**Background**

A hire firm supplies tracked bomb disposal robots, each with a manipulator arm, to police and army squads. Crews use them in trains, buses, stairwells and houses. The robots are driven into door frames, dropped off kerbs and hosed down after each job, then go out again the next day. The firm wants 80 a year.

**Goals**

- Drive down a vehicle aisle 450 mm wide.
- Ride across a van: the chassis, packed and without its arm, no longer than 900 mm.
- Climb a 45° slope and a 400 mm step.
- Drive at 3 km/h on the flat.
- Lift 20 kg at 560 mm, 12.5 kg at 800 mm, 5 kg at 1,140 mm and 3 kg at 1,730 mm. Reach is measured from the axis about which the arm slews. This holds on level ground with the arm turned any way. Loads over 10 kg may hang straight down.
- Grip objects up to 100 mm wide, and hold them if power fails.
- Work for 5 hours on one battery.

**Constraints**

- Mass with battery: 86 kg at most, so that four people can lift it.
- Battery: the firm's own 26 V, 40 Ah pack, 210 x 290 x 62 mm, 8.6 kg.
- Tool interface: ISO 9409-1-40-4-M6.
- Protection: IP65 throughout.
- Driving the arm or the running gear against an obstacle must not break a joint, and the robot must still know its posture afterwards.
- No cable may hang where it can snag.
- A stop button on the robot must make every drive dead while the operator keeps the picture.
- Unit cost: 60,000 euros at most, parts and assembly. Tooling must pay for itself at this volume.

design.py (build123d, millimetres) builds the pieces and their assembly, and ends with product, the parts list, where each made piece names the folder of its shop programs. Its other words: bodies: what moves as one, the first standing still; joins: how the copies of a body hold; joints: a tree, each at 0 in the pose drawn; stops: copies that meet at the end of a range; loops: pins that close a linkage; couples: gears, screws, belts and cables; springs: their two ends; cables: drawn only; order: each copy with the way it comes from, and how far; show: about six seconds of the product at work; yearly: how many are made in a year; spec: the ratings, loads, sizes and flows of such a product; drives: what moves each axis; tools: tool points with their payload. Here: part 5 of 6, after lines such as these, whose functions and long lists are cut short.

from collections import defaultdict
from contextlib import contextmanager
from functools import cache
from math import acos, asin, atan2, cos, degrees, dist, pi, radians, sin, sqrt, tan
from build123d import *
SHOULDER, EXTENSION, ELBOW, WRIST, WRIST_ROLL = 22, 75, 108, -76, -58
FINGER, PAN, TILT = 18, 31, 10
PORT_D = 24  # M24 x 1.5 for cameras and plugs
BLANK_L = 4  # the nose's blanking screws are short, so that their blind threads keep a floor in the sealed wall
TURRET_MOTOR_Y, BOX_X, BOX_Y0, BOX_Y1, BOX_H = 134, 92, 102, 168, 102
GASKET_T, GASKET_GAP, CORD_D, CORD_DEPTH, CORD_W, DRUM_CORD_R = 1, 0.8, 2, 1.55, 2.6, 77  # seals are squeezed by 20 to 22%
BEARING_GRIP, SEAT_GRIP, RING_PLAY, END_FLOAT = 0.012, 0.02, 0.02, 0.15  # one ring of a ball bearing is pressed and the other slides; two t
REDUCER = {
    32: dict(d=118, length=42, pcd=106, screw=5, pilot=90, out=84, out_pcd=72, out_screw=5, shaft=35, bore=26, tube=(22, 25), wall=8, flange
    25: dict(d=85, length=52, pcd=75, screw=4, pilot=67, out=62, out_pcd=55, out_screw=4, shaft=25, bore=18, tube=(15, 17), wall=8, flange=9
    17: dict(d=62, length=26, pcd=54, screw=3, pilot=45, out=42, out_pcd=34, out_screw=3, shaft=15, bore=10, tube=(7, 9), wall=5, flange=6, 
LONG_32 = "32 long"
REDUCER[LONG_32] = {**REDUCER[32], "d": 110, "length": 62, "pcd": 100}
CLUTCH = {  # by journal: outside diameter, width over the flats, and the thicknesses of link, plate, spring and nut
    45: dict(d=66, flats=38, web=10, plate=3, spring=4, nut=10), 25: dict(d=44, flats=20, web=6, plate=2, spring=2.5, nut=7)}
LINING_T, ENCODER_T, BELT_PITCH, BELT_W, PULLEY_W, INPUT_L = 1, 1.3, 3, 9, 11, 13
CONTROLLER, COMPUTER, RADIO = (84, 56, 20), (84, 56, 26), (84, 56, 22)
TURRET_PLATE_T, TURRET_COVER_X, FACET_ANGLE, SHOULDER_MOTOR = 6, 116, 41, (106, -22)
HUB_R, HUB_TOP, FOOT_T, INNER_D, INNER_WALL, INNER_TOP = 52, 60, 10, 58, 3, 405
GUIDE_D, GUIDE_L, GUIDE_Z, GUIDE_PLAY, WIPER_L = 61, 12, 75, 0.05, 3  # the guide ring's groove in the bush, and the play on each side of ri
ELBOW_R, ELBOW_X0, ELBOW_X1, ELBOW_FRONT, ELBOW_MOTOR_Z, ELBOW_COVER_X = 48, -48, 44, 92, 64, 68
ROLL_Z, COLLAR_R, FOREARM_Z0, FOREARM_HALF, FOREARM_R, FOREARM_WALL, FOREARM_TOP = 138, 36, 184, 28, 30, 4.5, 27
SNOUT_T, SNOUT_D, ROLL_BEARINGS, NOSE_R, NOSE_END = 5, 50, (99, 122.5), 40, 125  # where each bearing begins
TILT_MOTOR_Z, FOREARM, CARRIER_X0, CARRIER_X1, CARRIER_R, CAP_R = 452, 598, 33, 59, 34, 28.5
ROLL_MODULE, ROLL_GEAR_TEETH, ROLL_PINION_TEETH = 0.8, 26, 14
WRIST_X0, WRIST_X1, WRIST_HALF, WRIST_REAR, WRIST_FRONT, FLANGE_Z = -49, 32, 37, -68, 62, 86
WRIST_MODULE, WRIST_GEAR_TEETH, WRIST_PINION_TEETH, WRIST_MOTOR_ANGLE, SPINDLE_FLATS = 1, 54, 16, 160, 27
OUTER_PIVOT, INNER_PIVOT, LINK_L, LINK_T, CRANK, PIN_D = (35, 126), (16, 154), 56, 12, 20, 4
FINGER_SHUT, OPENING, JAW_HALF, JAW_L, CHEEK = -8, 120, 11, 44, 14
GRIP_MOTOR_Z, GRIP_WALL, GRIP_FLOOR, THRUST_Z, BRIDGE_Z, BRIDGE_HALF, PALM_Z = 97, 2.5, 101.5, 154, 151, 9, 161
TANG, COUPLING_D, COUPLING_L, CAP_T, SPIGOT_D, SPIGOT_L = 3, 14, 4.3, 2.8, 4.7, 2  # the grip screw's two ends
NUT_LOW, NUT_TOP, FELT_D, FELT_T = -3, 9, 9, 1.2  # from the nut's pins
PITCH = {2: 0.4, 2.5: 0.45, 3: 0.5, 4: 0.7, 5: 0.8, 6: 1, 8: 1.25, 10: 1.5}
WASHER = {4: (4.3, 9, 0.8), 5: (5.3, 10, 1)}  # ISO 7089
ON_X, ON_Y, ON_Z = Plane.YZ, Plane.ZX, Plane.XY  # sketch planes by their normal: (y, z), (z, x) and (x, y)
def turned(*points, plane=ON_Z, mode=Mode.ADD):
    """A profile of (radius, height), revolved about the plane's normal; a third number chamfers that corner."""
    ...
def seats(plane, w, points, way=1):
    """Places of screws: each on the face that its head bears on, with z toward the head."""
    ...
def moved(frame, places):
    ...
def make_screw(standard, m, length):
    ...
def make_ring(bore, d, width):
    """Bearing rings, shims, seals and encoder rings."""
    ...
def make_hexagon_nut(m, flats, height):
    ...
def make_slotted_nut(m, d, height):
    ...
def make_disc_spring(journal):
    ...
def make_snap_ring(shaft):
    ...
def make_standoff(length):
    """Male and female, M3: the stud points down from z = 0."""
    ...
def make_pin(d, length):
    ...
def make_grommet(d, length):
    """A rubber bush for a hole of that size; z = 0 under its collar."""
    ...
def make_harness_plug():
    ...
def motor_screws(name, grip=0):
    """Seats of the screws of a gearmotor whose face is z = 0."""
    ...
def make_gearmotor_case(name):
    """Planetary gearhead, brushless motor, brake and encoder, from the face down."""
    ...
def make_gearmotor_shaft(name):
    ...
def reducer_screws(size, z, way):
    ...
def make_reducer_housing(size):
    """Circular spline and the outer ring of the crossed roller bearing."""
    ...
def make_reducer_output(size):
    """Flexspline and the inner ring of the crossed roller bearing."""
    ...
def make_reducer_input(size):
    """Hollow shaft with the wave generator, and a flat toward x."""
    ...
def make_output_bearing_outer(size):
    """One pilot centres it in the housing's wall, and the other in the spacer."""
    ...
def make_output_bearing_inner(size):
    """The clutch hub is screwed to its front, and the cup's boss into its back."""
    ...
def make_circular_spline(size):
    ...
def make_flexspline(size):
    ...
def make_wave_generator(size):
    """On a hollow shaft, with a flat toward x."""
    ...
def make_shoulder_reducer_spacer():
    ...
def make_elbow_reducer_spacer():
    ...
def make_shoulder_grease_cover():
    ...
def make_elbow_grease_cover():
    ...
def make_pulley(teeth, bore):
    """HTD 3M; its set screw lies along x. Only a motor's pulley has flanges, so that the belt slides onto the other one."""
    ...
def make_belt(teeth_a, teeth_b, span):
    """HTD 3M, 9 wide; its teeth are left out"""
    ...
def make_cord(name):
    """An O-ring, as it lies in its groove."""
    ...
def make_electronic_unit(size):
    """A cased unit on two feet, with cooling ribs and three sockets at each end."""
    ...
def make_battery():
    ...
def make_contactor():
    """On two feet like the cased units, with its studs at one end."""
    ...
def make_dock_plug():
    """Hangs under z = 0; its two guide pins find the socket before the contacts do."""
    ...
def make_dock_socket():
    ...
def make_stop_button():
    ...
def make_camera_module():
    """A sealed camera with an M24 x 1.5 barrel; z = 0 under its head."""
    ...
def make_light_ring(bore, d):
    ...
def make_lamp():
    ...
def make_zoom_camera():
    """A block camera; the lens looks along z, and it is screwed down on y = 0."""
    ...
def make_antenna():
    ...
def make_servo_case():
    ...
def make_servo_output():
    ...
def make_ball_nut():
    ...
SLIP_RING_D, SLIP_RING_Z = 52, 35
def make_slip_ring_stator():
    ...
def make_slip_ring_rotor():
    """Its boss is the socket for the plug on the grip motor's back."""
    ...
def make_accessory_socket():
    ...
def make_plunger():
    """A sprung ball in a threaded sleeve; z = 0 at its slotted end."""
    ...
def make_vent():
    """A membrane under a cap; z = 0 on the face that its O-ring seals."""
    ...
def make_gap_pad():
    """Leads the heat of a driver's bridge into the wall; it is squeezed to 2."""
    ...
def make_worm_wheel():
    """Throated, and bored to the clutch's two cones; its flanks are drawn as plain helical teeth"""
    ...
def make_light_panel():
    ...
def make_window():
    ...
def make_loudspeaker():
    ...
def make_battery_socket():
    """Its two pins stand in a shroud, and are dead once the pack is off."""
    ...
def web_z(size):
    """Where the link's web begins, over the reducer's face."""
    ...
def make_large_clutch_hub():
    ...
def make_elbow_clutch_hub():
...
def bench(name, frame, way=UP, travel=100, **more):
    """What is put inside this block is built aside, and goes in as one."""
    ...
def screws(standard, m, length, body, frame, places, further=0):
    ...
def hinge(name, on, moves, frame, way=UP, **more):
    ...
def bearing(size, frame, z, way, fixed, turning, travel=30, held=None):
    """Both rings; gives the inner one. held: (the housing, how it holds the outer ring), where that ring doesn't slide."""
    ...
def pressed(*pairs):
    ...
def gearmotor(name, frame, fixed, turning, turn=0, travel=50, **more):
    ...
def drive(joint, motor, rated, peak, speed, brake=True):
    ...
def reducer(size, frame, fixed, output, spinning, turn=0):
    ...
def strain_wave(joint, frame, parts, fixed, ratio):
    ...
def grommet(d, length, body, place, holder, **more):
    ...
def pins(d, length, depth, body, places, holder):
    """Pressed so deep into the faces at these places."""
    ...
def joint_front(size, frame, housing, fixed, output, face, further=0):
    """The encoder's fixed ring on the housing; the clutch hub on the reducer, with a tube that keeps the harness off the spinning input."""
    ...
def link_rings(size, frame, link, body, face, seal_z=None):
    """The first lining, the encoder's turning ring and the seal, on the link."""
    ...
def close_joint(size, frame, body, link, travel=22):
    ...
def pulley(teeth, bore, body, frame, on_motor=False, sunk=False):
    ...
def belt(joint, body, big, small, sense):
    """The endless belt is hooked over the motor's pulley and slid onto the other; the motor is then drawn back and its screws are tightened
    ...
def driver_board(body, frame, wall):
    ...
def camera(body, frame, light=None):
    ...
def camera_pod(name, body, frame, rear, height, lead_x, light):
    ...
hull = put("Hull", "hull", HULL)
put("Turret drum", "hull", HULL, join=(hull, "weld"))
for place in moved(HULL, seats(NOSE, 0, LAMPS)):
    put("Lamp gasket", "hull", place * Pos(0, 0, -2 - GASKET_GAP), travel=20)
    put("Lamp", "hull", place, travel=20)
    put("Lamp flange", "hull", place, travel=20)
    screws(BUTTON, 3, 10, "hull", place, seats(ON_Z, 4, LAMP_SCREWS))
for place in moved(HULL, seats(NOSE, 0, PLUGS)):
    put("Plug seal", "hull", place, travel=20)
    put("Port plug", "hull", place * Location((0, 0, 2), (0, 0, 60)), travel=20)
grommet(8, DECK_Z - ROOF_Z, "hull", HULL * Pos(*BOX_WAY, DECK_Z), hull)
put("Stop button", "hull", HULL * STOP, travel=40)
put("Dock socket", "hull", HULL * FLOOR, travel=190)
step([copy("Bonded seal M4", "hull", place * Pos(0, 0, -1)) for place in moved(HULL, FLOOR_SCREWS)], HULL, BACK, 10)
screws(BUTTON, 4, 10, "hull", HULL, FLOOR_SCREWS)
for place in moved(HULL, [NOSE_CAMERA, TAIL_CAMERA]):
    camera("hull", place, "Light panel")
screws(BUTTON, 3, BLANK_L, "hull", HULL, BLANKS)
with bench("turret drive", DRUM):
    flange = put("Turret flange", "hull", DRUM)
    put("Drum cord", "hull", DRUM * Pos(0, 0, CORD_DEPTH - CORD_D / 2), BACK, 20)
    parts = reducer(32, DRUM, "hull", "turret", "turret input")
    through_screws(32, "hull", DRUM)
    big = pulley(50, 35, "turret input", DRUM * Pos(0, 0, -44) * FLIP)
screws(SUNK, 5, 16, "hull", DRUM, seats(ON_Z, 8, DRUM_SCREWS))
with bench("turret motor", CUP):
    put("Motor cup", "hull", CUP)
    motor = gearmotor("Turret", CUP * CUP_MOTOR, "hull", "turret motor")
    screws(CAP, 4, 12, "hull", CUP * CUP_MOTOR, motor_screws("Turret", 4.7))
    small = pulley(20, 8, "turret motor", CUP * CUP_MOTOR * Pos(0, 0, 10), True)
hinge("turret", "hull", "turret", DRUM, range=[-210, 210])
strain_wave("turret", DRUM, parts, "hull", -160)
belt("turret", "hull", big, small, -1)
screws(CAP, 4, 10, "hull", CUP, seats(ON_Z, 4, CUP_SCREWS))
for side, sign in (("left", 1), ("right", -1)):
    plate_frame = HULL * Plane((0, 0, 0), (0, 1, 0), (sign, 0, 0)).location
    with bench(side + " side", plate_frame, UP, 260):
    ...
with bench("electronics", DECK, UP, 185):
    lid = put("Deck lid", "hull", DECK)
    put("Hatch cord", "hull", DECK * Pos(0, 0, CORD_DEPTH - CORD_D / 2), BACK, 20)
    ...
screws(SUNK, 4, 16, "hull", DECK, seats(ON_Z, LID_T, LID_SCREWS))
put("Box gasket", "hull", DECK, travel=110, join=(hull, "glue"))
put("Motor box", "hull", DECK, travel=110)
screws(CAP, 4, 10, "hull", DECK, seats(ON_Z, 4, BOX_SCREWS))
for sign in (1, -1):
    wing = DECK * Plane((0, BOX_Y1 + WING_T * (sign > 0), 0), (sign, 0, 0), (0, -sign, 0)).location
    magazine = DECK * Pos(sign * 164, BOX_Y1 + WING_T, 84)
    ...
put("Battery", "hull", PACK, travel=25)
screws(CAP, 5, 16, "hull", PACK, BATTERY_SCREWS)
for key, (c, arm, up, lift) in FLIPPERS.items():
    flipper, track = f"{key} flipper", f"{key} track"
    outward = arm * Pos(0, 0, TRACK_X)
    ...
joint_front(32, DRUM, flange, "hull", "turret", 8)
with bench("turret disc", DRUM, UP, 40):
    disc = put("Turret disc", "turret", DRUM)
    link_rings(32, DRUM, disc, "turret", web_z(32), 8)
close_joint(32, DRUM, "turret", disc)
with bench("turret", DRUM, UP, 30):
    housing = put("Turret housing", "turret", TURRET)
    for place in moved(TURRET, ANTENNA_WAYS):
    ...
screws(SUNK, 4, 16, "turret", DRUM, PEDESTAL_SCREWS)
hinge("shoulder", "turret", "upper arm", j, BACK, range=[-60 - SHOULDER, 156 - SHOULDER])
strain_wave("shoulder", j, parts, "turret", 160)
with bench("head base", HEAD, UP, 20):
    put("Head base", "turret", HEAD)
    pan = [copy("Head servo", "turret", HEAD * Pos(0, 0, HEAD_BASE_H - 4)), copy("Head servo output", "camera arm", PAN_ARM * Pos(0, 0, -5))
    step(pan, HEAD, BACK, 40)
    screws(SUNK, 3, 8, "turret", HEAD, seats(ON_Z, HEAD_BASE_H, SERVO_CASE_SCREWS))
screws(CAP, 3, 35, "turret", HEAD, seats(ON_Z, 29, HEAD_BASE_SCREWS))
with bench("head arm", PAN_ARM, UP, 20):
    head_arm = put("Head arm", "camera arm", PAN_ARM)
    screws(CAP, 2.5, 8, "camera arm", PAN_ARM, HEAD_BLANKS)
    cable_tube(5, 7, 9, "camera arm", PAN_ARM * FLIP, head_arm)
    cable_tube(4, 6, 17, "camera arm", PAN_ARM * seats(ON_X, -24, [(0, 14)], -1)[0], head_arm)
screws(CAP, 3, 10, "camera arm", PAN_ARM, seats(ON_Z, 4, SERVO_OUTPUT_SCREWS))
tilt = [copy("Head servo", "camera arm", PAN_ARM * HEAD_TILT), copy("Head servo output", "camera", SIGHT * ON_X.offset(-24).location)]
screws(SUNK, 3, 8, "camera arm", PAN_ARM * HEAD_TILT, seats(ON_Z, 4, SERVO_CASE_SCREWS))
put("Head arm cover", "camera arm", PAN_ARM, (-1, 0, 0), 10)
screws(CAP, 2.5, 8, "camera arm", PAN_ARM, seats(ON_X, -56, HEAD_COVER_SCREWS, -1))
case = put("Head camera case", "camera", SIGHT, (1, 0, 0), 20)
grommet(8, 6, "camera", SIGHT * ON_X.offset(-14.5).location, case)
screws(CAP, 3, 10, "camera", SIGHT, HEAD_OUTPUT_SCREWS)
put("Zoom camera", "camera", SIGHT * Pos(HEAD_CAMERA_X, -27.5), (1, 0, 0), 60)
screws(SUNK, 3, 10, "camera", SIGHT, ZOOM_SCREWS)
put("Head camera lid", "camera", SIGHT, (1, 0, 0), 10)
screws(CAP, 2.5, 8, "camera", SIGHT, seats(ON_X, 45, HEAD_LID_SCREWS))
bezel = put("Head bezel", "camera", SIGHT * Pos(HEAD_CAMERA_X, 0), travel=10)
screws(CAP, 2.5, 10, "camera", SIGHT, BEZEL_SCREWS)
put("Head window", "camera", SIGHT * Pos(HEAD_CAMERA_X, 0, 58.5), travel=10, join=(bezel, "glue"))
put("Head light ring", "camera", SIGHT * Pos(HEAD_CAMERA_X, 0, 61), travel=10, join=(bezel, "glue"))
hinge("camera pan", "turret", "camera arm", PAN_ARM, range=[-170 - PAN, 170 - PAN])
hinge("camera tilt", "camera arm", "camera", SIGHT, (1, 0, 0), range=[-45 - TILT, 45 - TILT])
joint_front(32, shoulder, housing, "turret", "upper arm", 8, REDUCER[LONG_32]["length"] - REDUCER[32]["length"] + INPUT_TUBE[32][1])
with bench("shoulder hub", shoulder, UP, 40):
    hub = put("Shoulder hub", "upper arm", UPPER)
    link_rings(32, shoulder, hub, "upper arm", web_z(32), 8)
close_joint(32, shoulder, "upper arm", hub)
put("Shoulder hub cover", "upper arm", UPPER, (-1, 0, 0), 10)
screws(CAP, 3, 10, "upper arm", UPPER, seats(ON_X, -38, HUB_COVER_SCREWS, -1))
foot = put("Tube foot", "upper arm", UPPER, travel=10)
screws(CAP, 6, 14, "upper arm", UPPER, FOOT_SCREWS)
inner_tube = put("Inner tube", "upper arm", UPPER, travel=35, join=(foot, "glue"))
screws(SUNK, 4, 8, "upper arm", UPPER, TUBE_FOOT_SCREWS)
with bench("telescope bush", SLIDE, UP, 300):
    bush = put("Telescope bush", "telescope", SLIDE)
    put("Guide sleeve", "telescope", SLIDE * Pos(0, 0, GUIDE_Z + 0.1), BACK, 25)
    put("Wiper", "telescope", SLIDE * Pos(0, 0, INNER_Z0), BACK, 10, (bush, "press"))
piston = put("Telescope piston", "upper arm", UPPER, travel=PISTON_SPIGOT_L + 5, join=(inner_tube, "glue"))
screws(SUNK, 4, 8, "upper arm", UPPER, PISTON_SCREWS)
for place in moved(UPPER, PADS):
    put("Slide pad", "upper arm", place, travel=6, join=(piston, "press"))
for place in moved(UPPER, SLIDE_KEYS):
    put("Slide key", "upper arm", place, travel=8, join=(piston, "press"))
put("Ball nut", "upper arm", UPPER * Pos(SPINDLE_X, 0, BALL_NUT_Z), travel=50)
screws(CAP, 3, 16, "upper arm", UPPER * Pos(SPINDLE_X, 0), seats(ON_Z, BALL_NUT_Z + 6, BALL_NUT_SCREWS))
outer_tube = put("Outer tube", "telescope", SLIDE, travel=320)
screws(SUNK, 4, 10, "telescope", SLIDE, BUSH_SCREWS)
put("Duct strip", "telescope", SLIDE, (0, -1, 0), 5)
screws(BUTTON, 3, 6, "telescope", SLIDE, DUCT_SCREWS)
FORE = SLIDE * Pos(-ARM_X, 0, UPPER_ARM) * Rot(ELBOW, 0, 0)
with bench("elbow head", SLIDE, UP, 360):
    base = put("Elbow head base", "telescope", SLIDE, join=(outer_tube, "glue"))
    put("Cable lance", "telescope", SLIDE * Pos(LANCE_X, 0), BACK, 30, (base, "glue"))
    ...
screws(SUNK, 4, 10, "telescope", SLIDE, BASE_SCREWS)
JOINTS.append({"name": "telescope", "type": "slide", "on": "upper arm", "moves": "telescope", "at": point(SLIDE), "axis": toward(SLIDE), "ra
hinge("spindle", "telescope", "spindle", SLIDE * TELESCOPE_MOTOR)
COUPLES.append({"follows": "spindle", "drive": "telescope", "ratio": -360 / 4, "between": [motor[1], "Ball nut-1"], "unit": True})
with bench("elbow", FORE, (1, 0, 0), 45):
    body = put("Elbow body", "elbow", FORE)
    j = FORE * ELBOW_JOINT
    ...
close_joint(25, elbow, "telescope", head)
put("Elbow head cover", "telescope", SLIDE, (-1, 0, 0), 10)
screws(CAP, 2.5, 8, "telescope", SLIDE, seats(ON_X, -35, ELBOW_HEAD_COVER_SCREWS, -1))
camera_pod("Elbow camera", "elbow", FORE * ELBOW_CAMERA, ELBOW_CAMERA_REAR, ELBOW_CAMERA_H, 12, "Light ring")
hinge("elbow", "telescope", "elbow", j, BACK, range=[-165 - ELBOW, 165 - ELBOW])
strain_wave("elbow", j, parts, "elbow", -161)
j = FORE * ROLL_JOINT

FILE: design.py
with bench("forearm roll", FORE, UP, 20):
    flange = put("Roll flange", "forearm", FORE)
    turn = 270 + 180 / ROLL_PINION_TEETH
    motor = gearmotor("Forearm", FORE * ROLL_MOTOR, "forearm", "roll motor", -turn)
    screws(CAP, 2, 12, "forearm", FORE * ROLL_MOTOR, motor_screws("Forearm", 8))
    pinion = put("Roll pinion", "roll motor", FORE * Pos(0, ROLL_MOTOR_Y, ROLL_GEAR_Z) * Rot(0, 0, turn), BACK, 20, (motor[1], "glue"))  # it slides on with retaining compound, so that no press force passes the gearhead
    with bench("roll reducer", j, UP, 25):
        parts = reducer(17, j, "forearm", "elbow", "forearm roll input", -90)
        gear = put("Roll gear", "forearm roll input", FORE * Pos(0, 0, ROLL_GEAR_Z) * Rot(0, 0, 90), UP, 20, (parts[2], "glue"))  # it slides on with retaining compound, so that no press force passes the reducer's bearings
    collar = put("Roll collar", "forearm", j, travel=35)
    screws(SUNK, 3, 40, "forearm", j, COLLAR_SCREWS)
    joint_front(17, j, collar, "forearm", "elbow", 5)
    with bench("roll snout", j, UP, 45):
        snout = put("Roll snout", "elbow", FORE)
        pressed((bearing("61810", FORE, ROLL_BEARINGS[0], UP, "forearm", "elbow", 35, (collar, "glue")), snout))  # the outer rings slide into the collar with retaining compound, which cures once the clutch is closed
        put("Roll spacer", "elbow", FORE, travel=30)
        pressed((bearing("61810", FORE, ROLL_BEARINGS[1], UP, "forearm", "elbow", 15, (collar, "glue")), snout))
        link_rings(17, j, snout, "elbow", web_z(17))
    close_joint(17, j, "elbow", snout, 40)
    with bench("elbow nose", FORE, UP, 180):
        nose = put("Elbow nose", "elbow", FORE)
        put("Collar seal", "elbow", FORE * Pos(0, 0, NOSE_END - 3), travel=6, join=(nose, "press"))
    screws(CAP, 3, 8, "elbow", FORE, SNOUT_SCREWS, 16)
screws(CAP, 5, 16, "elbow", FORE, NOSE_SCREWS)
hinge("forearm roll", "elbow", "forearm", j, BACK, range=[-232, 232])
strain_wave("forearm roll", j, parts, "forearm", -101)
hinge("roll motor", "forearm", "roll motor", FORE * ROLL_MOTOR)
COUPLES.append({"follows": "roll motor", "drive": "forearm roll input", "ratio": -ROLL_GEAR_TEETH / ROLL_PINION_TEETH, "between": [pinion, gear]})
drive("forearm roll", motor, 27, 36, 30)

# Forearm, and the carrier with the wrist's tilt drive
HAND = FORE * Pos(0, 0, FOREARM) * Rot(WRIST, 0, 0)
forearm = put("Forearm", "forearm", FORE, travel=100)
grommet(8, 6, "forearm", FORE * seats(ON_X, -FOREARM_HALF, [(0, LEAD_Z)], -1)[0], forearm)

screws(SUNK, 4, 12, "forearm", FORE, CHEEK_SCREWS)
for board in moved(FORE, FOREARM_BOARDS):
    driver_board("forearm", board, forearm)
pins(4, 12, 6, "forearm", moved(FORE, CARRIER_DOWELS), forearm)
put("Forearm cover", "forearm", FORE, (0, 1, 0), 10)
screws(CAP, 2.5, 8, "forearm", FORE, FOREARM_COVER_SCREWS)
j, wrist = FORE * Pos(0, 0, FOREARM) * TILT_JOINT, HAND * TILT_JOINT
with bench("carrier", FORE, (1, 0, 0), 100):
    carrier = put("Wrist carrier", "forearm", FORE)
    motor = gearmotor("Tilt", FORE * TILT_MOTOR, "forearm", "wrist tilt motor", 180)
    screws(CAP, 3, 10, "forearm", FORE * TILT_MOTOR, motor_screws("Tilt", 3.8))
    parts = [copy("Reducer 17 housing", "forearm", j), copy("Reducer 17 output", "wrist", wrist), copy("Reducer 17 input", "wrist tilt input", j)]
    step(parts, j, UP, 25)
    screws(CAP, 3, 30, "forearm", j, reducer_screws(17, -3.2, 1))
    joint_front(17, wrist, parts[0], "forearm", "wrist", 0)
screws(CAP, 4, 14, "forearm", FORE, CARRIER_SCREWS)
grommet(8, 17, "forearm", FORE * seats(ON_X, CARRIER_X0 + 7, [(0, LEAD_Z)])[0], carrier)
big = pulley(26, 15, "wrist tilt input", j * FLIP * Pos(0, 0, 33.5), sunk=True)
small = pulley(20, 6, "wrist tilt motor", FORE * TILT_MOTOR * Pos(0, 0, 7.5) * Rot(0, 0, 180), True, True)
belt("wrist tilt", "forearm", big, small, -1)
put("Carrier cover", "forearm", FORE, (1, 0, 0), 10)
screws(CAP, 2.5, 8, "forearm", FORE, seats(ON_X, CARRIER_X1 + 3, CARRIER_COVER_SCREWS))
put("Tilt motor cap", "forearm", FORE, (-1, 0, 0), 30)
screws(CAP, 2.5, 30, "forearm", FORE, STUB_SCREWS)
hinge("wrist tilt", "forearm", "wrist", j, BACK, range=[-125 - WRIST, 130 - WRIST])
strain_wave("wrist tilt", j, parts, "forearm", 100)
drive("wrist tilt", motor, 27, 36, 30)

# Wrist
GRIP = HAND * Rot(0, 0, WRIST_ROLL)
with bench("wrist body", wrist, UP, 60):
    body = put("Wrist body", "wrist", HAND)
    link_rings(17, wrist, body, "wrist", 3, -26)
close_joint(17, wrist, "wrist", body)
turn = WRIST_MOTOR_ANGLE + 180 + (180 - (WRIST_ROLL - WRIST_MOTOR_ANGLE) * WRIST_GEAR_TEETH) / WRIST_PINION_TEETH
motor = gearmotor("Wrist", HAND * WRIST_MOTOR, "wrist", "wrist roll motor", turn - 90, path=[toward(HAND, (0, 0, -16.5)), toward(HAND, (-40, 0, 0))])
screws(CAP, 2.5, 10, "wrist", HAND * WRIST_MOTOR, motor_screws("Wrist", 5))
pinion = put("Wrist pinion", "wrist roll motor", HAND * Pos(*WRIST_MOTOR_AT, 42) * Rot(0, 0, turn), UP, 30, (motor[1], "glue"))  # the retaining compound cures once the outer bearing centres it
put("Wrist cover", "wrist", HAND, (-1, 0, 0), 10)
screws(CAP, 2.5, 8, "wrist", HAND, seats(ON_X, WRIST_X0 - 3, WRIST_COVER_SCREWS, -1))
slip_ring = [copy("Slip ring stator", "wrist", HAND * Pos(0, 0, SLIP_RING_Z)), copy("Slip ring rotor", "gripper", HAND * Pos(0, 0, SLIP_RING_Z + 3.7))]
step(slip_ring, HAND, UP, 30)
with bench("wrist front", HAND, UP, 30):
    front = put("Wrist front", "wrist", HAND)
    bearing("61800", HAND * Pos(*WRIST_MOTOR_AT), 50, BACK, "wrist", "wrist roll motor", 10, (front, "press"))
    with bench("roll spindle", HAND, UP, 40):  # each bearing is pressed on by its inner ring, while the spindle's flange lies on the anvil
        spindle = put("Roll spindle", "gripper", GRIP)
        rings = [bearing("61806", HAND, 64, BACK, "wrist", "gripper", 35)]
    rings.append(bearing("61806", HAND, 50, BACK, "wrist", "gripper"))
    gear = put("Wrist gear", "gripper", GRIP * Pos(0, 0, 42), BACK, 15, (spindle, "glue"))  # it is clocked true while the retaining compound cures
screws(CAP, 3, 12, "wrist", HAND, WRIST_FRONT_SCREWS)
pressed(*[(ring, spindle) for ring in rings])
JOINS += [[slip_ring[0], body, "glue"], [slip_ring[1], spindle, "glue"]]
camera_pod("Wrist camera", "wrist", HAND * WRIST_CAMERA, WRIST_CAMERA_REAR, WRIST_CAMERA_H, -12, "Light panel")
hinge("wrist roll", "wrist", "gripper", HAND)
hinge("wrist roll motor", "wrist", "wrist roll motor", HAND * WRIST_MOTOR)
COUPLES.append({"follows": "wrist roll motor", "drive": "wrist roll", "ratio": -WRIST_GEAR_TEETH / WRIST_PINION_TEETH, "between": [pinion, gear]})
drive("wrist roll", motor, 15, 18, 60)


# Gripper: the nut's pins swing two parallelograms
def nut_z(angle):
    return OUTER_PIVOT[1] + CRANK * tan(radians(angle - FINGER_MID))


LOOPS, NUT = [], GRIP * Pos(0, 0, nut_z(FINGER))
with bench("gripper", GRIP, UP, 45):
    frame = put("Gripper body", "gripper", GRIP)
    pins(6, 12, 6, "gripper", moved(GRIP, seats(ON_Z, FLANGE_Z, FLANGE_PIN, -1)), frame)
    motor = gearmotor("Grip", GRIP * GRIP_MOTOR, "gripper", "grip screw", travel=30)
    screws(CAP, 2, 6, "gripper", GRIP * GRIP_MOTOR, motor_screws("Grip", GRIP_WALL))
    put("Grip seal", "gripper", GRIP * Pos(0, 0, GRIP_FLOOR - 2.1), travel=65, join=(frame, "press"))
screws(CAP, 6, 20, "gripper", GRIP, GRIPPER_SCREWS)
put("Thrust washer", "gripper", GRIP * Pos(0, 0, GRIP_FLOOR), travel=65)
with bench("grip nut", GRIP, UP, 65):
    screw = put("Grip screw", "grip screw", GRIP)
    with bench("nut with wipers", GRIP, UP, 45):
        nut = put("Grip nut", "grip nut", NUT)
        pins(PIN_D, LINK_T, LINK_T, "grip nut", moved(NUT, seats(ON_Y, LINK_T / 2, [(0, -NUT_PIN_X), (0, NUT_PIN_X)])), nut)
        for z, way in ((NUT_LOW, BACK), (NUT_TOP - FELT_T, UP)):
            put("Felt ring", "grip nut", NUT * Pos(0, 0, z), way, 5, (nut, "glue"))
    put("Thrust cap", "grip screw", GRIP, travel=10, join=(screw, "glue"))
    put("Cap cord", "grip screw", GRIP * Pos(0, 0, THRUST_Z - CAP_T + 1.45), in_place="opened")
step([copy("Thrust bearing shaft washer", "grip screw", GRIP * Pos(0, 0, THRUST_Z)), copy("Thrust bearing housing washer", "gripper", GRIP * Pos(0, 0, THRUST_Z + 1.5))], GRIP, UP, 15)
put("Thrust bridge", "gripper", GRIP, travel=15)
screws(CAP, 2.5, 12, "gripper", GRIP, BRIDGE_SCREWS)
for k, side in enumerate((GRIP, GRIP * Rot(0, 0, 180)), 1):
    outer, inner = (side * Pos(x, 0, z) * Rot(0, FINGER, 0) for x, z in (OUTER_PIVOT, INNER_PIVOT))
    jaw = inner * Pos(0, 0, LINK_L) * Rot(0, -FINGER, 0)
    put("Crank link", f"crank {k}", outer, (cos(radians(FINGER_MID)), 0, sin(radians(FINGER_MID))), 50)
    put("Inner link", f"link {k}", inner, UP, 20)
    finger = put("Jaw", f"jaw {k}", jaw, UP, 50)
    for at, length, body, holder in ((outer, 2 * CHEEK, "gripper", frame), (inner, 2 * CHEEK, "gripper", frame), (jaw, 2 * JAW_HALF, f"jaw {k}", finger), (outer * Pos(0, 0, LINK_L), 2 * JAW_HALF, f"jaw {k}", finger)):
        pins(PIN_D, length, length, body, moved(at, seats(ON_Y, length / 2, [(0, 0)])), holder)
    put("Jaw pad", f"jaw {k}", jaw * Pos(10, 0), (1, 0, 0), 5)
    screws(SUNK, 3, 8, f"jaw {k}", jaw, seats(ON_X, 13, JAW_PAD_SCREWS))
    put("Jaw lining", f"jaw {k}", jaw * Pos(JAW_FACE, 0), (-1, 0, 0), 5, (finger, "glue"))
    hinge(f"crank {k}", "gripper", f"crank {k}", outer, (0, 1, 0))
    hinge(f"link {k}", "gripper", f"link {k}", inner, (0, 1, 0))
    hinge(f"jaw {k}", f"link {k}", f"jaw {k}", jaw, (0, 1, 0))
    LOOPS.append({"between": [f"crank {k}", f"jaw {k}"], "at": point(outer, (0, 0, LINK_L)), "axis": toward(side, (0, 1, 0))})
    LOOPS.append({"between": [f"crank {k}", "grip nut"], "type": "slot", "at": point(side, (NUT_PIN_X, 0, nut_z(FINGER))), "axis": toward(side, (0, 1, 0)),
                  "along": toward(outer, (cos(radians(FINGER_MID)), 0, sin(radians(FINGER_MID))))})
put("Grip camera case", "gripper", GRIP, (0, 1, 0), 10)
screws(CAP, 3, 12, "gripper", GRIP, GRIP_CAMERA_SCREWS)
put("Grip camera face", "gripper", GRIP * GRIP_LENS, travel=10)
screws(CAP, 2, 8, "gripper", GRIP * GRIP_LENS, GRIP_FACE_SCREWS)
camera("gripper", GRIP * GRIP_LENS)
GRIP_TRAVEL = [round(nut_z(angle) - nut_z(FINGER), 2) for angle in (FINGER_SHUT, FINGER_OPEN)]
JOINTS.append({"name": "grip", "type": "slide", "on": "gripper", "moves": "grip nut", "at": point(NUT), "axis": toward(NUT), "range": GRIP_TRAVEL})
hinge("grip screw", "gripper", "grip screw", GRIP)
COUPLES.append({"follows": "grip screw", "drive": "grip", "ratio": -360 / PITCH[6], "between": [screw, nut]})
drive("grip", motor, 1500, 1700, 2.6, False)  # 300 N at the jaws take 370 to 1,530 N at the nut; the screw holds them without power


def copies(piece, shape):
    return [place * shape for place in AT[piece]]


def make_bearing_ring(size, outer):
    bore, d, width = BEARINGS[size]
    middle = bore + (0.48 if size == "61909" else 0.32) * (d - bore)
    grip = 0 if size in BLIND_BEARINGS else BEARING_GRIP if bore > 15 else 0.01
    return make_ring(middle + 0.2, d, width) if outer else make_ring(bore - grip, middle, width)


def make_encoder_ring(size):
    return make_ring(*[2 * r for r in REDUCER[size]["encoder"]], ENCODER_T)


def make_face_seal(size):
    """Its lip is pressed back by 0.5."""
    r0, r1 = REDUCER[size]["seal"]
    with BuildPart() as seal:
        turned((r0, 3), (r1, 3), (r1, -0.5), (r1 - 0.8, -0.5), (r0, 1))
    return seal.part


def make_cable_tube(piece):
    bore, d, length = TUBES[piece]
    return make_ring(bore, d - 0.05, length)


def make_lining(journal):
    return make_ring(journal + 0.5, CLUTCH[journal]["d"], LINING_T)


if __name__ == "__main__":
    assembly = Compound(children=[
        *copies("Hull", make_hull()),  # Hull
        *copies("Turret drum", make_turret_drum()),  # Turret drum
        *copies("Lamp gasket", make_ring(20, 25, GASKET_T)),  # Lamp gasket
        *copies("Lamp", make_lamp()),  # Lamp
        *copies("Lamp flange", make_lamp_flange()),  # Lamp flange
        *copies("Plug seal", make_ring(24.1, 29, 2)),  # Plug seal
        *copies("Port plug", make_port_plug()),  # Port plug
        *copies("Grommet 8x10.5", make_grommet(8, 10.5)),  # Grommet 8x10.5
        *copies("Dock socket", make_dock_socket()),  # Dock socket
        *copies("Bonded seal M4", make_ring(4.1, 7, 1)),  # Bonded seal M4
        *copies("Light panel", make_light_panel()),  # Light panel
        *copies("Camera module", make_camera_module()),  # Camera module
        *copies("Turret flange", make_turret_flange()),  # Turret flange
        *copies("Drum cord", make_cord("drum")),  # Drum cord
        *copies("Reducer 32 housing", make_reducer_housing(32)),  # Reducer 32 housing
        *copies("Reducer 32 output", make_reducer_output(32)),  # Reducer 32 output
        *copies("Reducer 32 input", make_reducer_input(32)),  # Reducer 32 input
        *copies("Pulley 50 bore 35", make_pulley(50, 35)),  # Pulley 50 bore 35
        *copies("Motor cup", make_motor_cup()),  # Motor cup
        *copies("Turret gearmotor", make_gearmotor_case("Turret")),  # Turret gearmotor
        *copies("Turret gearmotor shaft", make_gearmotor_shaft("Turret")),  # Turret gearmotor shaft
        *copies("Pulley 20 bore 8", make_pulley(20, 8)),  # Pulley 20 bore 8
        *copies("Turret belt", make_belt(50, 20, TURRET_MOTOR_Y)),  # Turret belt
        *copies("Side plate", make_side_plate()),  # Side plate
        *copies("Side cord", make_cord("side")),  # Side cord
        *copies("Bearing 61909 outer ring", make_bearing_ring("61909", True)),  # Bearing 61909 outer ring
        *copies("Bearing 61909 inner ring", make_bearing_ring("61909", False)),  # Bearing 61909 inner ring
        *copies("Swing seal", make_ring(50, 65, 7)),  # Swing seal
        *copies("Swing shaft", make_swing_shaft()),  # Swing shaft
        *copies("Shim ring", make_ring(45, 55, 1)),  # Shim ring
        *copies("Clutch cone", make_clutch_cone()),  # Clutch cone
        *copies("Large clutch plate", make_large_clutch_plate()),  # Large clutch plate
        *copies("Worm wheel", make_worm_wheel()),  # Worm wheel
        *copies("Large clutch lining", make_lining(45)),  # Large clutch lining
        *copies("Large clutch spring", make_disc_spring(45)),  # Large clutch spring
        *copies("Large clutch nut", make_slotted_nut(45, 65, 10)),  # Large clutch nut
        *copies("Gear case", make_gear_case()),  # Gear case
        *copies("Bearing 61807 outer ring", make_bearing_ring("61807", True)),  # Bearing 61807 outer ring
        *copies("Bearing 61807 inner ring", make_bearing_ring("61807", False)),  # Bearing 61807 inner ring
        *copies("Bearing 6001 outer ring", make_bearing_ring("6001", True)),  # Bearing 6001 outer ring
        *copies("Bearing 6001 inner ring", make_bearing_ring("6001", False)),  # Bearing 6001 inner ring
        *copies("Flipper encoder stator", make_ring(42, 56, ENCODER_T)),  # Flipper encoder stator
        *copies("Bonded seal", make_ring(5.7, 9, 1)),  # Bonded seal
        *copies("Worm", make_worm()),  # Worm
        *copies("Bearing 3202 outer ring", make_bearing_ring("3202", True)),  # Bearing 3202 outer ring
        *copies("Bearing 3202 inner ring", make_bearing_ring("3202", False)),  # Bearing 3202 inner ring
        *copies("Worm nut", make_slotted_nut(15, 25, 5)),  # Worm nut
        *copies("Worm flange", make_worm_flange()),  # Worm flange
        *copies("Swing gearmotor", make_gearmotor_case("Swing")),  # Swing gearmotor
        *copies("Swing gearmotor shaft", make_gearmotor_shaft("Swing")),  # Swing gearmotor shaft
        *copies("Flipper encoder rotor", make_ring(35.04, 56, ENCODER_T)),  # Flipper encoder rotor
        *copies("Bearing 61904 outer ring", make_bearing_ring("61904", True)),  # Bearing 61904 outer ring
        *copies("Bearing 61904 inner ring", make_bearing_ring("61904", False)),  # Bearing 61904 inner ring
        *copies("Track seal", make_ring(25, 37, 5)),  # Track seal
        *copies("Track shaft", make_track_shaft()),  # Track shaft
        *copies("Track gear", make_track_gear()),  # Track gear
        *copies("Motor plate", make_motor_plate()),  # Motor plate
        *copies("Bearing 6902 outer ring", make_bearing_ring("6902", True)),  # Bearing 6902 outer ring
        *copies("Bearing 6902 inner ring", make_bearing_ring("6902", False)),  # Bearing 6902 inner ring
        *copies("Track gearmotor", make_gearmotor_case("Track")),  # Track gearmotor
        *copies("Track gearmotor shaft", make_gearmotor_shaft("Track")),  # Track gearmotor shaft
        *copies("Track pinion", make_track_pinion()),  # Track pinion
        *copies("End washer", make_ring(6.4, 18, 1.6)),  # End washer
        *copies("Washer M4", make_ring(*WASHER[4])),  # Washer M4
        *copies("Washer M5", make_ring(*WASHER[5])),  # Washer M5
        *copies("Deck lid", make_deck_lid()),  # Deck lid
        *copies("Hatch cord", make_cord("hatch")),  # Hatch cord
        *copies("Battery socket", make_battery_socket()),  # Battery socket
        *copies("Standoff M3x35", make_standoff(35)),  # Standoff M3x35
        *copies("Standoff M3x70", make_standoff(70)),  # Standoff M3x70
        *copies("Power board", make_power_board()),  # Power board
        *copies("Tray", make_tray()),  # Tray
        *copies("Computer", make_electronic_unit(COMPUTER)),  # Computer
        *copies("Contactor", make_contactor()),  # Contactor
        *copies("Dock plug", make_dock_plug()),  # Dock plug
        *copies("Servo controller", make_electronic_unit(CONTROLLER)),  # Servo controller
        *copies("Box gasket", make_box_gasket()),  # Box gasket
        *copies("Motor box", make_motor_box()),  # Motor box
        *copies("Stop button", make_stop_button()),  # Stop button
        *copies("Wing", make_wing()),  # Wing
        *copies("Tool magazine", make_tool_magazine()),  # Tool magazine
        *copies("Ball plunger", make_plunger()),  # Ball plunger
        *copies("Magazine cap", make_magazine_cap()),  # Magazine cap
        *copies("Battery", make_battery()),  # Battery
        *copies("Swing arm", make_swing_arm()),  # Swing arm
        *copies("Tensioner", make_tensioner()),  # Tensioner
        *copies("Tension spring", make_tension_spring()),  # Tension spring
        *copies("Bogie", make_bogie()),  # Bogie
        *copies("Pin 6x40", make_pin(6, 40)),  # Pin 6x40
        *copies("Guide rail", make_guide_rail()),  # Guide rail
        *copies("Nut M5", make_hexagon_nut(5, 8, 4.7)),  # Nut M5
        *copies("Bearing 6901 outer ring", make_bearing_ring("6901", True)),  # Bearing 6901 outer ring
        *copies("Bearing 6901 inner ring", make_bearing_ring("6901", False)),  # Bearing 6901 inner ring
        *copies("Idler axle", make_idler_axle()),  # Idler axle
        *copies("Idler spacer", make_idler_spacer()),  # Idler spacer
        *copies("Idler", make_idler()),  # Idler
        *copies("Pin 8x30", make_pin(8, 30)),  # Pin 8x30
        *copies("Pivot cap", make_pivot_cap()),  # Pivot cap
        *copies("Nut M10", make_hexagon_nut(10, 16, 8.4)),  # Nut M10
        *copies("Rail stay", make_rail_stay()),  # Rail stay
        *copies("Sprocket", make_sprocket()),  # Sprocket
        *copies("Hub cap", make_hub_cap()),  # Hub cap
        *copies("Track carcass", make_track_carcass()),  # Track carcass
        *copies("Track", make_track()),  # Track

        *copies("Encoder 32 stator", make_encoder_ring(32)),  # Encoder 32 stator
        *copies("Large clutch hub", make_large_clutch_hub()),  # Large clutch hub
        *copies("Cable tube 25x65", make_cable_tube("Cable tube 25x65")),  # Cable tube 25x65
        *copies("Turret disc", make_turret_disc()),  # Turret disc
        *copies("Encoder 32 rotor", make_encoder_ring(32)),  # Encoder 32 rotor
        *copies("Face seal 32", make_face_seal(32)),  # Face seal 32
        *copies("Turret housing", make_turret_housing()),  # Turret housing
        *copies("Grommet 6x6", make_grommet(6, 6)),  # Grommet 6x6
        *copies("Grommet 6x2", make_grommet(6, 2)),  # Grommet 6x2
        *copies("Pin 3x10", make_pin(3, 10)),  # Pin 3x10
        *copies("Vent", make_vent()),  # Vent
        *copies("Snap ring 35", make_snap_ring(35)),  # Snap ring 35
        *copies("Grommet 8x6", make_grommet(8, 6)),  # Grommet 8x6
        *copies("Pedestal", make_pedestal()),  # Pedestal
        *copies("Reducer 32 long housing", make_circular_spline(LONG_32)),  # Reducer 32 long housing
        *copies("Reducer 32 long output", make_flexspline(LONG_32)),  # Reducer 32 long output
        *copies("Reducer 32 long input", make_wave_generator(LONG_32)),  # Reducer 32 long input
        *copies("Shoulder output bearing outer ring", make_output_bearing_outer(LONG_32)),  # Shoulder output bearing outer ring
        *copies("Shoulder output bearing inner ring", make_output_bearing_inner(LONG_32)),  # Shoulder output bearing inner ring
        *copies("Shoulder reducer spacer", make_shoulder_reducer_spacer()),  # Shoulder reducer spacer
        *copies("Shoulder grease cover", make_shoulder_grease_cover()),  # Shoulder grease cover
        *copies("Shoulder input tube", make_shoulder_input_tube()),  # Shoulder input tube
        *copies("Turret plate", make_turret_plate()),  # Turret plate
        *copies("Grommet 24x6", make_grommet(24, 6)),  # Grommet 24x6
        *copies("Shoulder gearmotor", make_gearmotor_case("Shoulder")),  # Shoulder gearmotor
        *copies("Shoulder gearmotor shaft", make_gearmotor_shaft("Shoulder")),  # Shoulder gearmotor shaft
        *copies("Driver board", make_driver_board()),  # Driver board
        *copies("Radio", make_electronic_unit(RADIO)),  # Radio
        *copies("Shoulder belt", make_belt(50, 20, dist(SHOULDER_MOTOR, (0, 0)))),  # Shoulder belt
        *copies("Turret cover", make_turret_cover()),  # Turret cover
        *copies("Loudspeaker", make_loudspeaker()),  # Loudspeaker
        *copies("Brow plate", make_brow_plate()),  # Brow plate
        *copies("Terminal block", make_terminal_block()),  # Terminal block
        *copies("Accessory socket", make_accessory_socket()),  # Accessory socket
        *copies("Antenna bracket", make_antenna_bracket()),  # Antenna bracket
        *copies("Antenna cover", make_antenna_cover()),  # Antenna cover
        *copies("Antenna post", make_antenna_post()),  # Antenna post
        *copies("Antenna", make_antenna()),  # Antenna
        *copies("Head base", make_head_base()),  # Head base
        *copies("Head servo", make_servo_case()),  # Head servo
        *copies("Head servo output", make_servo_output()),  # Head servo output
        *copies("Head arm", make_head_arm()),  # Head arm
        *copies("Cable tube 7x9", make_cable_tube("Cable tube 7x9")),  # Cable tube 7x9
        *copies("Cable tube 6x17", make_cable_tube("Cable tube 6x17")),  # Cable tube 6x17
        *copies("Head arm cover", make_head_arm_cover()),  # Head arm cover
        *copies("Head camera case", make_head_camera_case()),  # Head camera case
        *copies("Zoom camera", make_zoom_camera()),  # Zoom camera
        *copies("Head camera lid", make_head_camera_lid()),  # Head camera lid
        *copies("Head bezel", make_head_bezel()),  # Head bezel
        *copies("Head window", make_window()),  # Head window
        *copies("Head light ring", make_light_ring(46, 68)),  # Head light ring
        *copies("Cable tube 25x133", make_cable_tube("Cable tube 25x133")),  # Cable tube 25x133
        *copies("Shoulder hub", make_shoulder_hub()),  # Shoulder hub
        *copies("Shoulder hub cover", make_shoulder_hub_cover()),  # Shoulder hub cover
        *copies("Tube foot", make_tube_foot()),  # Tube foot
        *copies("Inner tube", make_inner_tube()),  # Inner tube
        *copies("Telescope bush", make_telescope_bush()),  # Telescope bush
        *copies("Guide sleeve", make_guide_sleeve()),  # Guide sleeve
        *copies("Wiper", make_ring(INNER_D - 0.3, INNER_D + 5, WIPER_L)),  # Wiper
        *copies("Telescope piston", make_telescope_piston()),  # Telescope piston
        *copies("Slide pad", make_slide_pad()),  # Slide pad
        *copies("Slide key", make_slide_key()),  # Slide key
        *copies("Ball nut", make_ball_nut()),  # Ball nut
        *copies("Outer tube", make_outer_tube()),  # Outer tube
        *copies("Duct strip", make_duct_strip()),  # Duct strip
        *copies("Elbow head base", make_elbow_head_base()),  # Elbow head base
        *copies("Cable lance", make_cable_lance()),  # Cable lance
        *copies("Telescope gearmotor", make_gearmotor_case("Telescope")),  # Telescope gearmotor
        *copies("Telescope gearmotor shaft", make_gearmotor_shaft("Telescope")),  # Telescope gearmotor shaft
        *copies("Elbow head", make_elbow_head()),  # Elbow head
        *copies("Grommet 8x12", make_grommet(8, 12)),  # Grommet 8x12
        *copies("Gap pad", make_gap_pad()),  # Gap pad
        *copies("Harness plug", make_harness_plug()),  # Harness plug
        *copies("Snap ring 25", make_snap_ring(25)),  # Snap ring 25
        *copies("Encoder 25 rotor", make_encoder_ring(25)),  # Encoder 25 rotor
        *copies("Face seal 25", make_face_seal(25)),  # Face seal 25
        *copies("Elbow body", make_elbow_body()),  # Elbow body
        *copies("Reducer 25 housing", make_circular_spline(25)),  # Reducer 25 housing
        *copies("Reducer 25 output", make_flexspline(25)),  # Reducer 25 output
        *copies("Reducer 25 input", make_wave_generator(25)),  # Reducer 25 input
        *copies("Elbow output bearing outer ring", make_output_bearing_outer(25)),  # Elbow output bearing outer ring
        *copies("Elbow output bearing inner ring", make_output_bearing_inner(25)),  # Elbow output bearing inner ring
        *copies("Elbow reducer spacer", make_elbow_reducer_spacer()),  # Elbow reducer spacer
        *copies("Elbow grease cover", make_elbow_grease_cover()),  # Elbow grease cover
        *copies("Elbow input tube", make_elbow_input_tube()),  # Elbow input tube
        *copies("Elbow plate", make_elbow_plate()),  # Elbow plate
        *copies("Grommet 14x4", make_grommet(14, 4)),  # Grommet 14x4
        *copies("Bearing 61805 outer ring", make_bearing_ring("61805", True)),  # Bearing 61805 outer ring
        *copies("Bearing 61805 inner ring", make_bearing_ring("61805", False)),  # Bearing 61805 inner ring
        *copies("Elbow gearmotor", make_gearmotor_case("Elbow")),  # Elbow gearmotor
        *copies("Elbow gearmotor shaft", make_gearmotor_shaft("Elbow")),  # Elbow gearmotor shaft
        *copies("Pulley 40 bore 25", make_pulley(40, 25)),  # Pulley 40 bore 25
        *copies("Elbow belt", make_belt(40, 20, ELBOW_MOTOR_Z)),  # Elbow belt
        *copies("Elbow cover", make_elbow_cover()),  # Elbow cover
        *copies("Encoder 25 stator", make_encoder_ring(25)),  # Encoder 25 stator
        *copies("Elbow clutch hub", make_elbow_clutch_hub()),  # Elbow clutch hub
        *copies("Cable tube 17x110.5", make_cable_tube("Cable tube 17x110.5")),  # Cable tube 17x110.5
        *copies("Elbow head cover", make_elbow_head_cover()),  # Elbow head cover
        *copies("Elbow camera mount", make_elbow_camera_mount()),  # Elbow camera mount
        *copies("Grommet 8x10", make_grommet(8, 10)),  # Grommet 8x10
        *copies("Elbow camera case", make_elbow_camera_case()),  # Elbow camera case
        *copies("Light ring", make_light_ring(PORT_D + 0.3, 48)),  # Light ring
        *copies("Roll flange", make_roll_flange()),  # Roll flange
        *copies("Forearm gearmotor", make_gearmotor_case("Forearm")),  # Forearm gearmotor
        *copies("Forearm gearmotor shaft", make_gearmotor_shaft("Forearm")),  # Forearm gearmotor shaft
        *copies("Roll pinion", make_roll_pinion()),  # Roll pinion
        *copies("Reducer 17 housing", make_reducer_housing(17)),  # Reducer 17 housing
        *copies("Reducer 17 output", make_reducer_output(17)),  # Reducer 17 output
        *copies("Reducer 17 input", make_reducer_input(17)),  # Reducer 17 input
        *copies("Roll gear", make_roll_gear()),  # Roll gear
        *copies("Roll collar", make_roll_collar()),  # Roll collar
        *copies("Encoder 17 stator", make_encoder_ring(17)),  # Encoder 17 stator
        *copies("Small clutch hub", make_small_clutch_hub()),  # Small clutch hub
        *copies("Cable tube 9x51", make_cable_tube("Cable tube 9x51")),  # Cable tube 9x51
        *copies("Roll snout", make_roll_snout()),  # Roll snout
        *copies("Bearing 61810 outer ring", make_bearing_ring("61810", True)),  # Bearing 61810 outer ring
        *copies("Bearing 61810 inner ring", make_bearing_ring("61810", False)),  # Bearing 61810 inner ring
        *copies("Roll spacer", make_roll_spacer()),  # Roll spacer
        *copies("Elbow nose", make_elbow_nose()),  # Elbow nose
        *copies("Collar seal", make_ring(2 * COLLAR_R - 0.3, 2 * COLLAR_R + 4, 3)),  # Collar seal
        *copies("Small clutch lining", make_lining(25)),  # Small clutch lining
        *copies("Encoder 17 rotor", make_encoder_ring(17)),  # Encoder 17 rotor
        *copies("Face seal 17", make_face_seal(17)),  # Face seal 17
        *copies("Small clutch plate", make_small_clutch_plate()),  # Small clutch plate
        *copies("Small clutch spring", make_disc_spring(25)),  # Small clutch spring
        *copies("Small clutch nut", make_slotted_nut(25, 38, 7)),  # Small clutch nut
        *copies("Forearm", make_forearm()),  # Forearm
        *copies("Board spacer", make_ring(3.2, 6, 2)),  # Board spacer
        *copies("Forearm cover", make_forearm_cover()),  # Forearm cover
        *copies("Wrist carrier", make_wrist_carrier()),  # Wrist carrier
        *copies("Tilt gearmotor", make_gearmotor_case("Tilt")),  # Tilt gearmotor
        *copies("Tilt gearmotor shaft", make_gearmotor_shaft("Tilt")),  # Tilt gearmotor shaft
        *copies("Grommet 8x17", make_grommet(8, 17)),  # Grommet 8x17
        *copies("Pulley 26 bore 15", make_pulley(26, 15)),  # Pulley 26 bore 15
        *copies("Pulley 20 bore 6", make_pulley(20, 6)),  # Pulley 20 bore 6
        *copies("Wrist tilt belt", make_belt(26, 20, FOREARM - TILT_MOTOR_Z)),  # Wrist tilt belt
        *copies("Carrier cover", make_carrier_cover()),  # Carrier cover
        *copies("Tilt motor cap", make_tilt_motor_cap()),  # Tilt motor cap
        *copies("Wrist body", make_wrist_body()),  # Wrist body
        *copies("Wrist gearmotor", make_gearmotor_case("Wrist")),  # Wrist gearmotor
        *copies("Wrist gearmotor shaft", make_gearmotor_shaft("Wrist")),  # Wrist gearmotor shaft
        *copies("Wrist pinion", make_wrist_pinion()),  # Wrist pinion
        *copies("Wrist cover", make_wrist_cover()),  # Wrist cover
        *copies("Slip ring stator", make_slip_ring_stator()),  # Slip ring stator
        *copies("Slip ring rotor", make_slip_ring_rotor()),  # Slip ring rotor
        *copies("Wrist front", make_wrist_front()),  # Wrist front
        *copies("Bearing 61806 outer ring", make_bearing_ring("61806", True)),  # Bearing 61806 outer ring
        *copies("Bearing 61806 inner ring", make_bearing_ring("61806", False)),  # Bearing 61806 inner ring
        *copies("Bearing 61800 outer ring", make_bearing_ring("61800", True)),  # Bearing 61800 outer ring
        *copies("Bearing 61800 inner ring", make_bearing_ring("61800", False)),  # Bearing 61800 inner ring
        *copies("Roll spindle", make_roll_spindle()),  # Roll spindle
        *copies("Wrist gear", make_wrist_gear()),  # Wrist gear
        *copies("Wrist camera mount", make_wrist_camera_mount()),  # Wrist camera mount
        *copies("Wrist camera case", make_wrist_camera_case()),  # Wrist camera case
        *copies("Gripper body", make_gripper_body()),  # Gripper body
        *copies("Pin 6x12", make_pin(6, 12)),  # Pin 6x12
        *copies("Grip gearmotor", make_gearmotor_case("Grip")),  # Grip gearmotor
        *copies("Grip gearmotor shaft", make_gearmotor_shaft("Grip")),  # Grip gearmotor shaft
        *copies("Grip screw", make_grip_screw()),  # Grip screw
        *copies("Grip seal", make_ring(6, 10, 2)),  # Grip seal
        *copies("Thrust washer", make_ring(6.2, COUPLING_D, 1)),  # Thrust washer
        *copies("Felt ring", make_ring(6, FELT_D, FELT_T)),  # Felt ring
        *copies("Thrust cap", make_thrust_cap()),  # Thrust cap
        *copies("Cap cord", make_cap_cord()),  # Cap cord
        *copies("Thrust bearing shaft washer", make_ring(6, 13.8, 1.5)),  # Thrust bearing shaft washer
        *copies("Thrust bearing housing washer", make_ring(6.2, 14, 3.5)),  # Thrust bearing housing washer
        *copies("Thrust bridge", make_thrust_bridge()),  # Thrust bridge
        *copies("Grip nut", make_grip_nut()),  # Grip nut
        *copies("Pin 4x12", make_pin(4, 12)),  # Pin 4x12
        *copies("Crank link", make_crank_link()),  # Crank link
        *copies("Inner link", make_inner_link()),  # Inner link
        *copies("Jaw", make_jaw()),  # Jaw
        *copies("Pin 4x28", make_pin(4, 28)),  # Pin 4x28
        *copies("Pin 4x22", make_pin(4, 22)),  # Pin 4x22
        *copies("Jaw pad", make_jaw_pad()),  # Jaw pad
        *copies("Jaw lining", make_jaw_lining()),  # Jaw lining
        *copies("Grip camera case", make_grip_camera_case()),  # Grip camera case
        *copies("Grip camera face", make_grip_camera_face()),  # Grip camera face
        *copies("Button screw M10x45", make_screw("ISO7380", 10, 45)),  # Button screw M10x45
        *copies("Button screw M3x10", make_screw("ISO7380", 3, 10)),  # Button screw M3x10
        *copies("Button screw M3x4", make_screw("ISO7380", 3, BLANK_L)),  # Button screw M3x4
        *copies("Button screw M3x6", make_screw("ISO7380", 3, 6)),  # Button screw M3x6
        *copies("Button screw M3x8", make_screw("ISO7380", 3, 8)),  # Button screw M3x8
        *copies("Button screw M4x10", make_screw("ISO7380", 4, 10)),  # Button screw M4x10
        *copies("Button screw M4x12", make_screw("ISO7380", 4, 12)),  # Button screw M4x12
        *copies("Button screw M4x14", make_screw("ISO7380", 4, 14)),  # Button screw M4x14
        *copies("Button screw M5x16", make_screw("ISO7380", 5, 16)),  # Button screw M5x16
        *copies("Button screw M5x35", make_screw("ISO7380", 5, 35)),  # Button screw M5x35
        *copies("Button screw M5x40", make_screw("ISO7380", 5, 40)),  # Button screw M5x40
        *copies("Button screw M5x8", make_screw("ISO7380", 5, 8)),  # Button screw M5x8
        *copies("Button screw M6x12", make_screw("ISO7380", 6, 12)),  # Button screw M6x12
        *copies("Cap screw M2.5x10", make_screw("ISO4762", 2.5, 10)),  # Cap screw M2.5x10
        *copies("Cap screw M2.5x12", make_screw("ISO4762", 2.5, 12)),  # Cap screw M2.5x12
        *copies("Cap screw M2.5x20", make_screw("ISO4762", 2.5, 20)),  # Cap screw M2.5x20
        *copies("Cap screw M2.5x30", make_screw("ISO4762", 2.5, 30)),  # Cap screw M2.5x30
        *copies("Cap screw M2.5x8", make_screw("ISO4762", 2.5, 8)),  # Cap screw M2.5x8
        *copies("Cap screw M2x12", make_screw("ISO4762", 2, 12)),  # Cap screw M2x12
        *copies("Cap screw M2x6", make_screw("ISO4762", 2, 6)),  # Cap screw M2x6
        *copies("Cap screw M2x8", make_screw("ISO4762", 2, 8)),  # Cap screw M2x8
        *copies("Cap screw M3x10", make_screw("ISO4762", 3, 10)),  # Cap screw M3x10
        *copies("Cap screw M3x12", make_screw("ISO4762", 3, 12)),  # Cap screw M3x12
        *copies("Cap screw M3x16", make_screw("ISO4762", 3, 16)),  # Cap screw M3x16
        *copies("Cap screw M3x30", make_screw("ISO4762", 3, 30)),  # Cap screw M3x30
        *copies("Cap screw M3x35", make_screw("ISO4762", 3, 35)),  # Cap screw M3x35
        *copies("Cap screw M3x6", make_screw("ISO4762", 3, 6)),  # Cap screw M3x6
        *copies("Cap screw M3x8", make_screw("ISO4762", 3, 8)),  # Cap screw M3x8
        *copies("Cap screw M4x10", make_screw("ISO4762", 4, 10)),  # Cap screw M4x10
        *copies("Cap screw M4x12", make_screw("ISO4762", 4, 12)),  # Cap screw M4x12
        *copies("Cap screw M4x14", make_screw("ISO4762", 4, 14)),  # Cap screw M4x14
        *copies("Cap screw M4x16", make_screw("ISO4762", 4, 16)),  # Cap screw M4x16
        *copies("Cap screw M4x25", make_screw("ISO4762", 4, 25)),  # Cap screw M4x25
        *copies("Cap screw M4x60", make_screw("ISO4762", 4, 60)),  # Cap screw M4x60
        *copies("Cap screw M5x12", make_screw("ISO4762", 5, 12)),  # Cap screw M5x12
        *copies("Cap screw M5x16", make_screw("ISO4762", 5, 16)),  # Cap screw M5x16
        *copies("Cap screw M5x20", make_screw("ISO4762", 5, 20)),  # Cap screw M5x20
        *copies("Cap screw M5x50", make_screw("ISO4762", 5, 50)),  # Cap screw M5x50
        *copies("Cap screw M5x70", make_screw("ISO4762", 5, 70)),  # Cap screw M5x70
        *copies("Cap screw M6x12", make_screw("ISO4762", 6, 12)),  # Cap screw M6x12
        *copies("Cap screw M6x14", make_screw("ISO4762", 6, 14)),  # Cap screw M6x14
        *copies("Cap screw M6x20", make_screw("ISO4762", 6, 20)),  # Cap screw M6x20
        *copies("Cap screw M8x16", make_screw("ISO4762", 8, 16)),  # Cap screw M8x16
        *copies("Cap screw M8x25", make_screw("ISO4762", 8, 25)),  # Cap screw M8x25
        *copies("Countersunk screw M3x10", make_screw("ISO10642", 3, 10)),  # Countersunk screw M3x10
        *copies("Countersunk screw M3x40", make_screw("ISO10642", 3, 40)),  # Countersunk screw M3x40
        *copies("Countersunk screw M3x8", make_screw("ISO10642", 3, 8)),  # Countersunk screw M3x8
        *copies("Countersunk screw M4x10", make_screw("ISO10642", 4, 10)),  # Countersunk screw M4x10
        *copies("Countersunk screw M4x12", make_screw("ISO10642", 4, 12)),  # Countersunk screw M4x12
        *copies("Countersunk screw M4x16", make_screw("ISO10642", 4, 16)),  # Countersunk screw M4x16
        *copies("Countersunk screw M4x8", make_screw("ISO10642", 4, 8)),  # Countersunk screw M4x8
        *copies("Countersunk screw M5x16", make_screw("ISO10642", 5, 16)),  # Countersunk screw M5x16
        *copies("Countersunk screw M8x20", make_screw("ISO10642", 8, 20)),  # Countersunk screw M8x20
        *copies("Set screw M3x4", make_screw("ISO4026", 3, 4)),  # Set screw M3x4
        *copies("Set screw M5x6", make_screw("ISO4026", 5, 6)),  # Set screw M5x6
    ])

# ---------------------------------------------------------------- the product
ALUMINIUM, STRONG, STEEL = "aluminium 6061-T6", "aluminium 7075-T6", "alloy steel 42CrMo4"  # the steel is bought quenched and tempered, at 30 HRC
SILVER, WHITE, BLACK, GREEN = "#b9b4ae aluminium", "#dcdcda aluminium", "#1d1e21 paint", "#3b4d22 paint"
MADE = [  # material, finish, pieces
    (ALUMINIUM, GREEN, ["Hull", "Turret drum", "Side plate"]),
    (ALUMINIUM, BLACK, ["Turret housing", "Pedestal", "Brow plate", "Lamp flange", "Pivot cap", "Motor box", "Turret flange"]),
    (ALUMINIUM, WHITE, ["Head base", "Head arm", "Head arm cover", "Head camera case", "Head camera lid", "Head bezel", "Port plug", "Antenna post", "Magazine cap"]),
    (ALUMINIUM, SILVER, ["Deck lid", "Motor cup", "Gear case", "Worm flange", "Motor plate", "Tensioner", "Bogie", "Idler", "Sprocket", "Hub cap", "Turret disc", "Turret plate", "Turret cover",
                         "Antenna bracket", "Shoulder hub", "Shoulder hub cover", "Tube foot", "Inner tube", "Outer tube", "Elbow head base", "Elbow head", "Elbow head cover", "Elbow body", "Elbow plate",
                         "Elbow cover", "Elbow nose", "Roll collar", "Roll flange", "Forearm", "Forearm cover", "Tilt motor cap", "Wrist carrier", "Carrier cover", "Wrist body", "Wrist cover",
                         "Wrist front", "Elbow camera mount", "Wrist camera mount", "Elbow camera case", "Wrist camera case", "Grip camera case", "Grip camera face", "Shoulder input tube", "Elbow input tube",
                         "Telescope bush", "Telescope piston", "Cable lance", "Roll spacer", "Shoulder reducer spacer", "Elbow reducer spacer"]),
    ("aluminium 5052-H32", SILVER, ["Tray", "Rail stay", "Duct strip", "Antenna cover", "Shoulder grease cover", "Elbow grease cover"]),
    (STRONG, SILVER, ["Swing arm", "Wing", "Gripper body", "Inner link", "Crank link", "Jaw", "Roll snout", "Roll spindle", "Thrust bridge"]),
    (STEEL, "nickel", ["Swing shaft", "Track shaft"]),
    (STEEL, "bright steel", ["Worm", "Clutch cone", "Large clutch hub", "Elbow clutch hub", "Small clutch hub"]),
    (STEEL, "blackened steel", ["Track gear", "Track pinion", "Roll gear", "Roll pinion", "Wrist gear", "Wrist pinion"]),
    ("spring steel", "blackened steel", ["Large clutch plate", "Small clutch plate"]),
    ("stainless steel 303", "stainless steel", ["Idler axle", "Idler spacer", "Grip screw", "Thrust cap"]),
    ("phosphor bronze", "bronze", ["Grip nut"]),
    ("acetal (POM)", "black plastic", ["Guide rail", "Tool magazine", "Terminal block", "Jaw pad"]),
    ("acetal (POM)", "white plastic", ["Slide key"]),
    ("PTFE", "black plastic", ["Slide pad"]),  # filled with carbon
    ("rubber NR", "black rubber", ["Track"]),
    ("rubber NBR", "black rubber", ["Box gasket", "Jaw lining"]),
    ("spring steel", "red paint", ["Tension spring"]),
    ("FR4", "green plastic", ["Power board", "Driver board"])]
PIECES = {name: {"folder": name.lower().replace(" ", "_"), "material": material, "finish": finish} for material, finish, names in MADE for name in names}
# Cap screws are of class 12.9 with zinc flake, the others of stainless A2-70. Every screw, nut and clutch nut goes in with thread locker, which also seals it.
# The covers and flanges of turret, arm and cameras, the grip motor's face and the heads of its screws are bedded in a film of surface sealant, which is left out
PIECES.update({name: {"bought": f"{standard} M{m}x{length}", "finish": "zinc steel" if standard == CAP else "stainless steel"} for name, (standard, m, length) in SCREWS.items()})


def thread(d, place, z0, z1, male=False, pitch=None):
    return {"male": male, "d": d, "pitch": pitch or PITCH[d], "from": point(place, (0, 0, z0)), "to": point(place, (0, 0, z1))}


def tapped(places, m, depth):
    return [thread(m, place, 0, -depth) for place in places]


def bought(name, sold_as, material, finish, grams=None, threads=None):
    PIECES[name] = {"bought": sold_as, "material": material, "finish": finish, **({"grams": grams} if grams else {}), **({"threads": threads} if threads else {})}


HERE = Location()
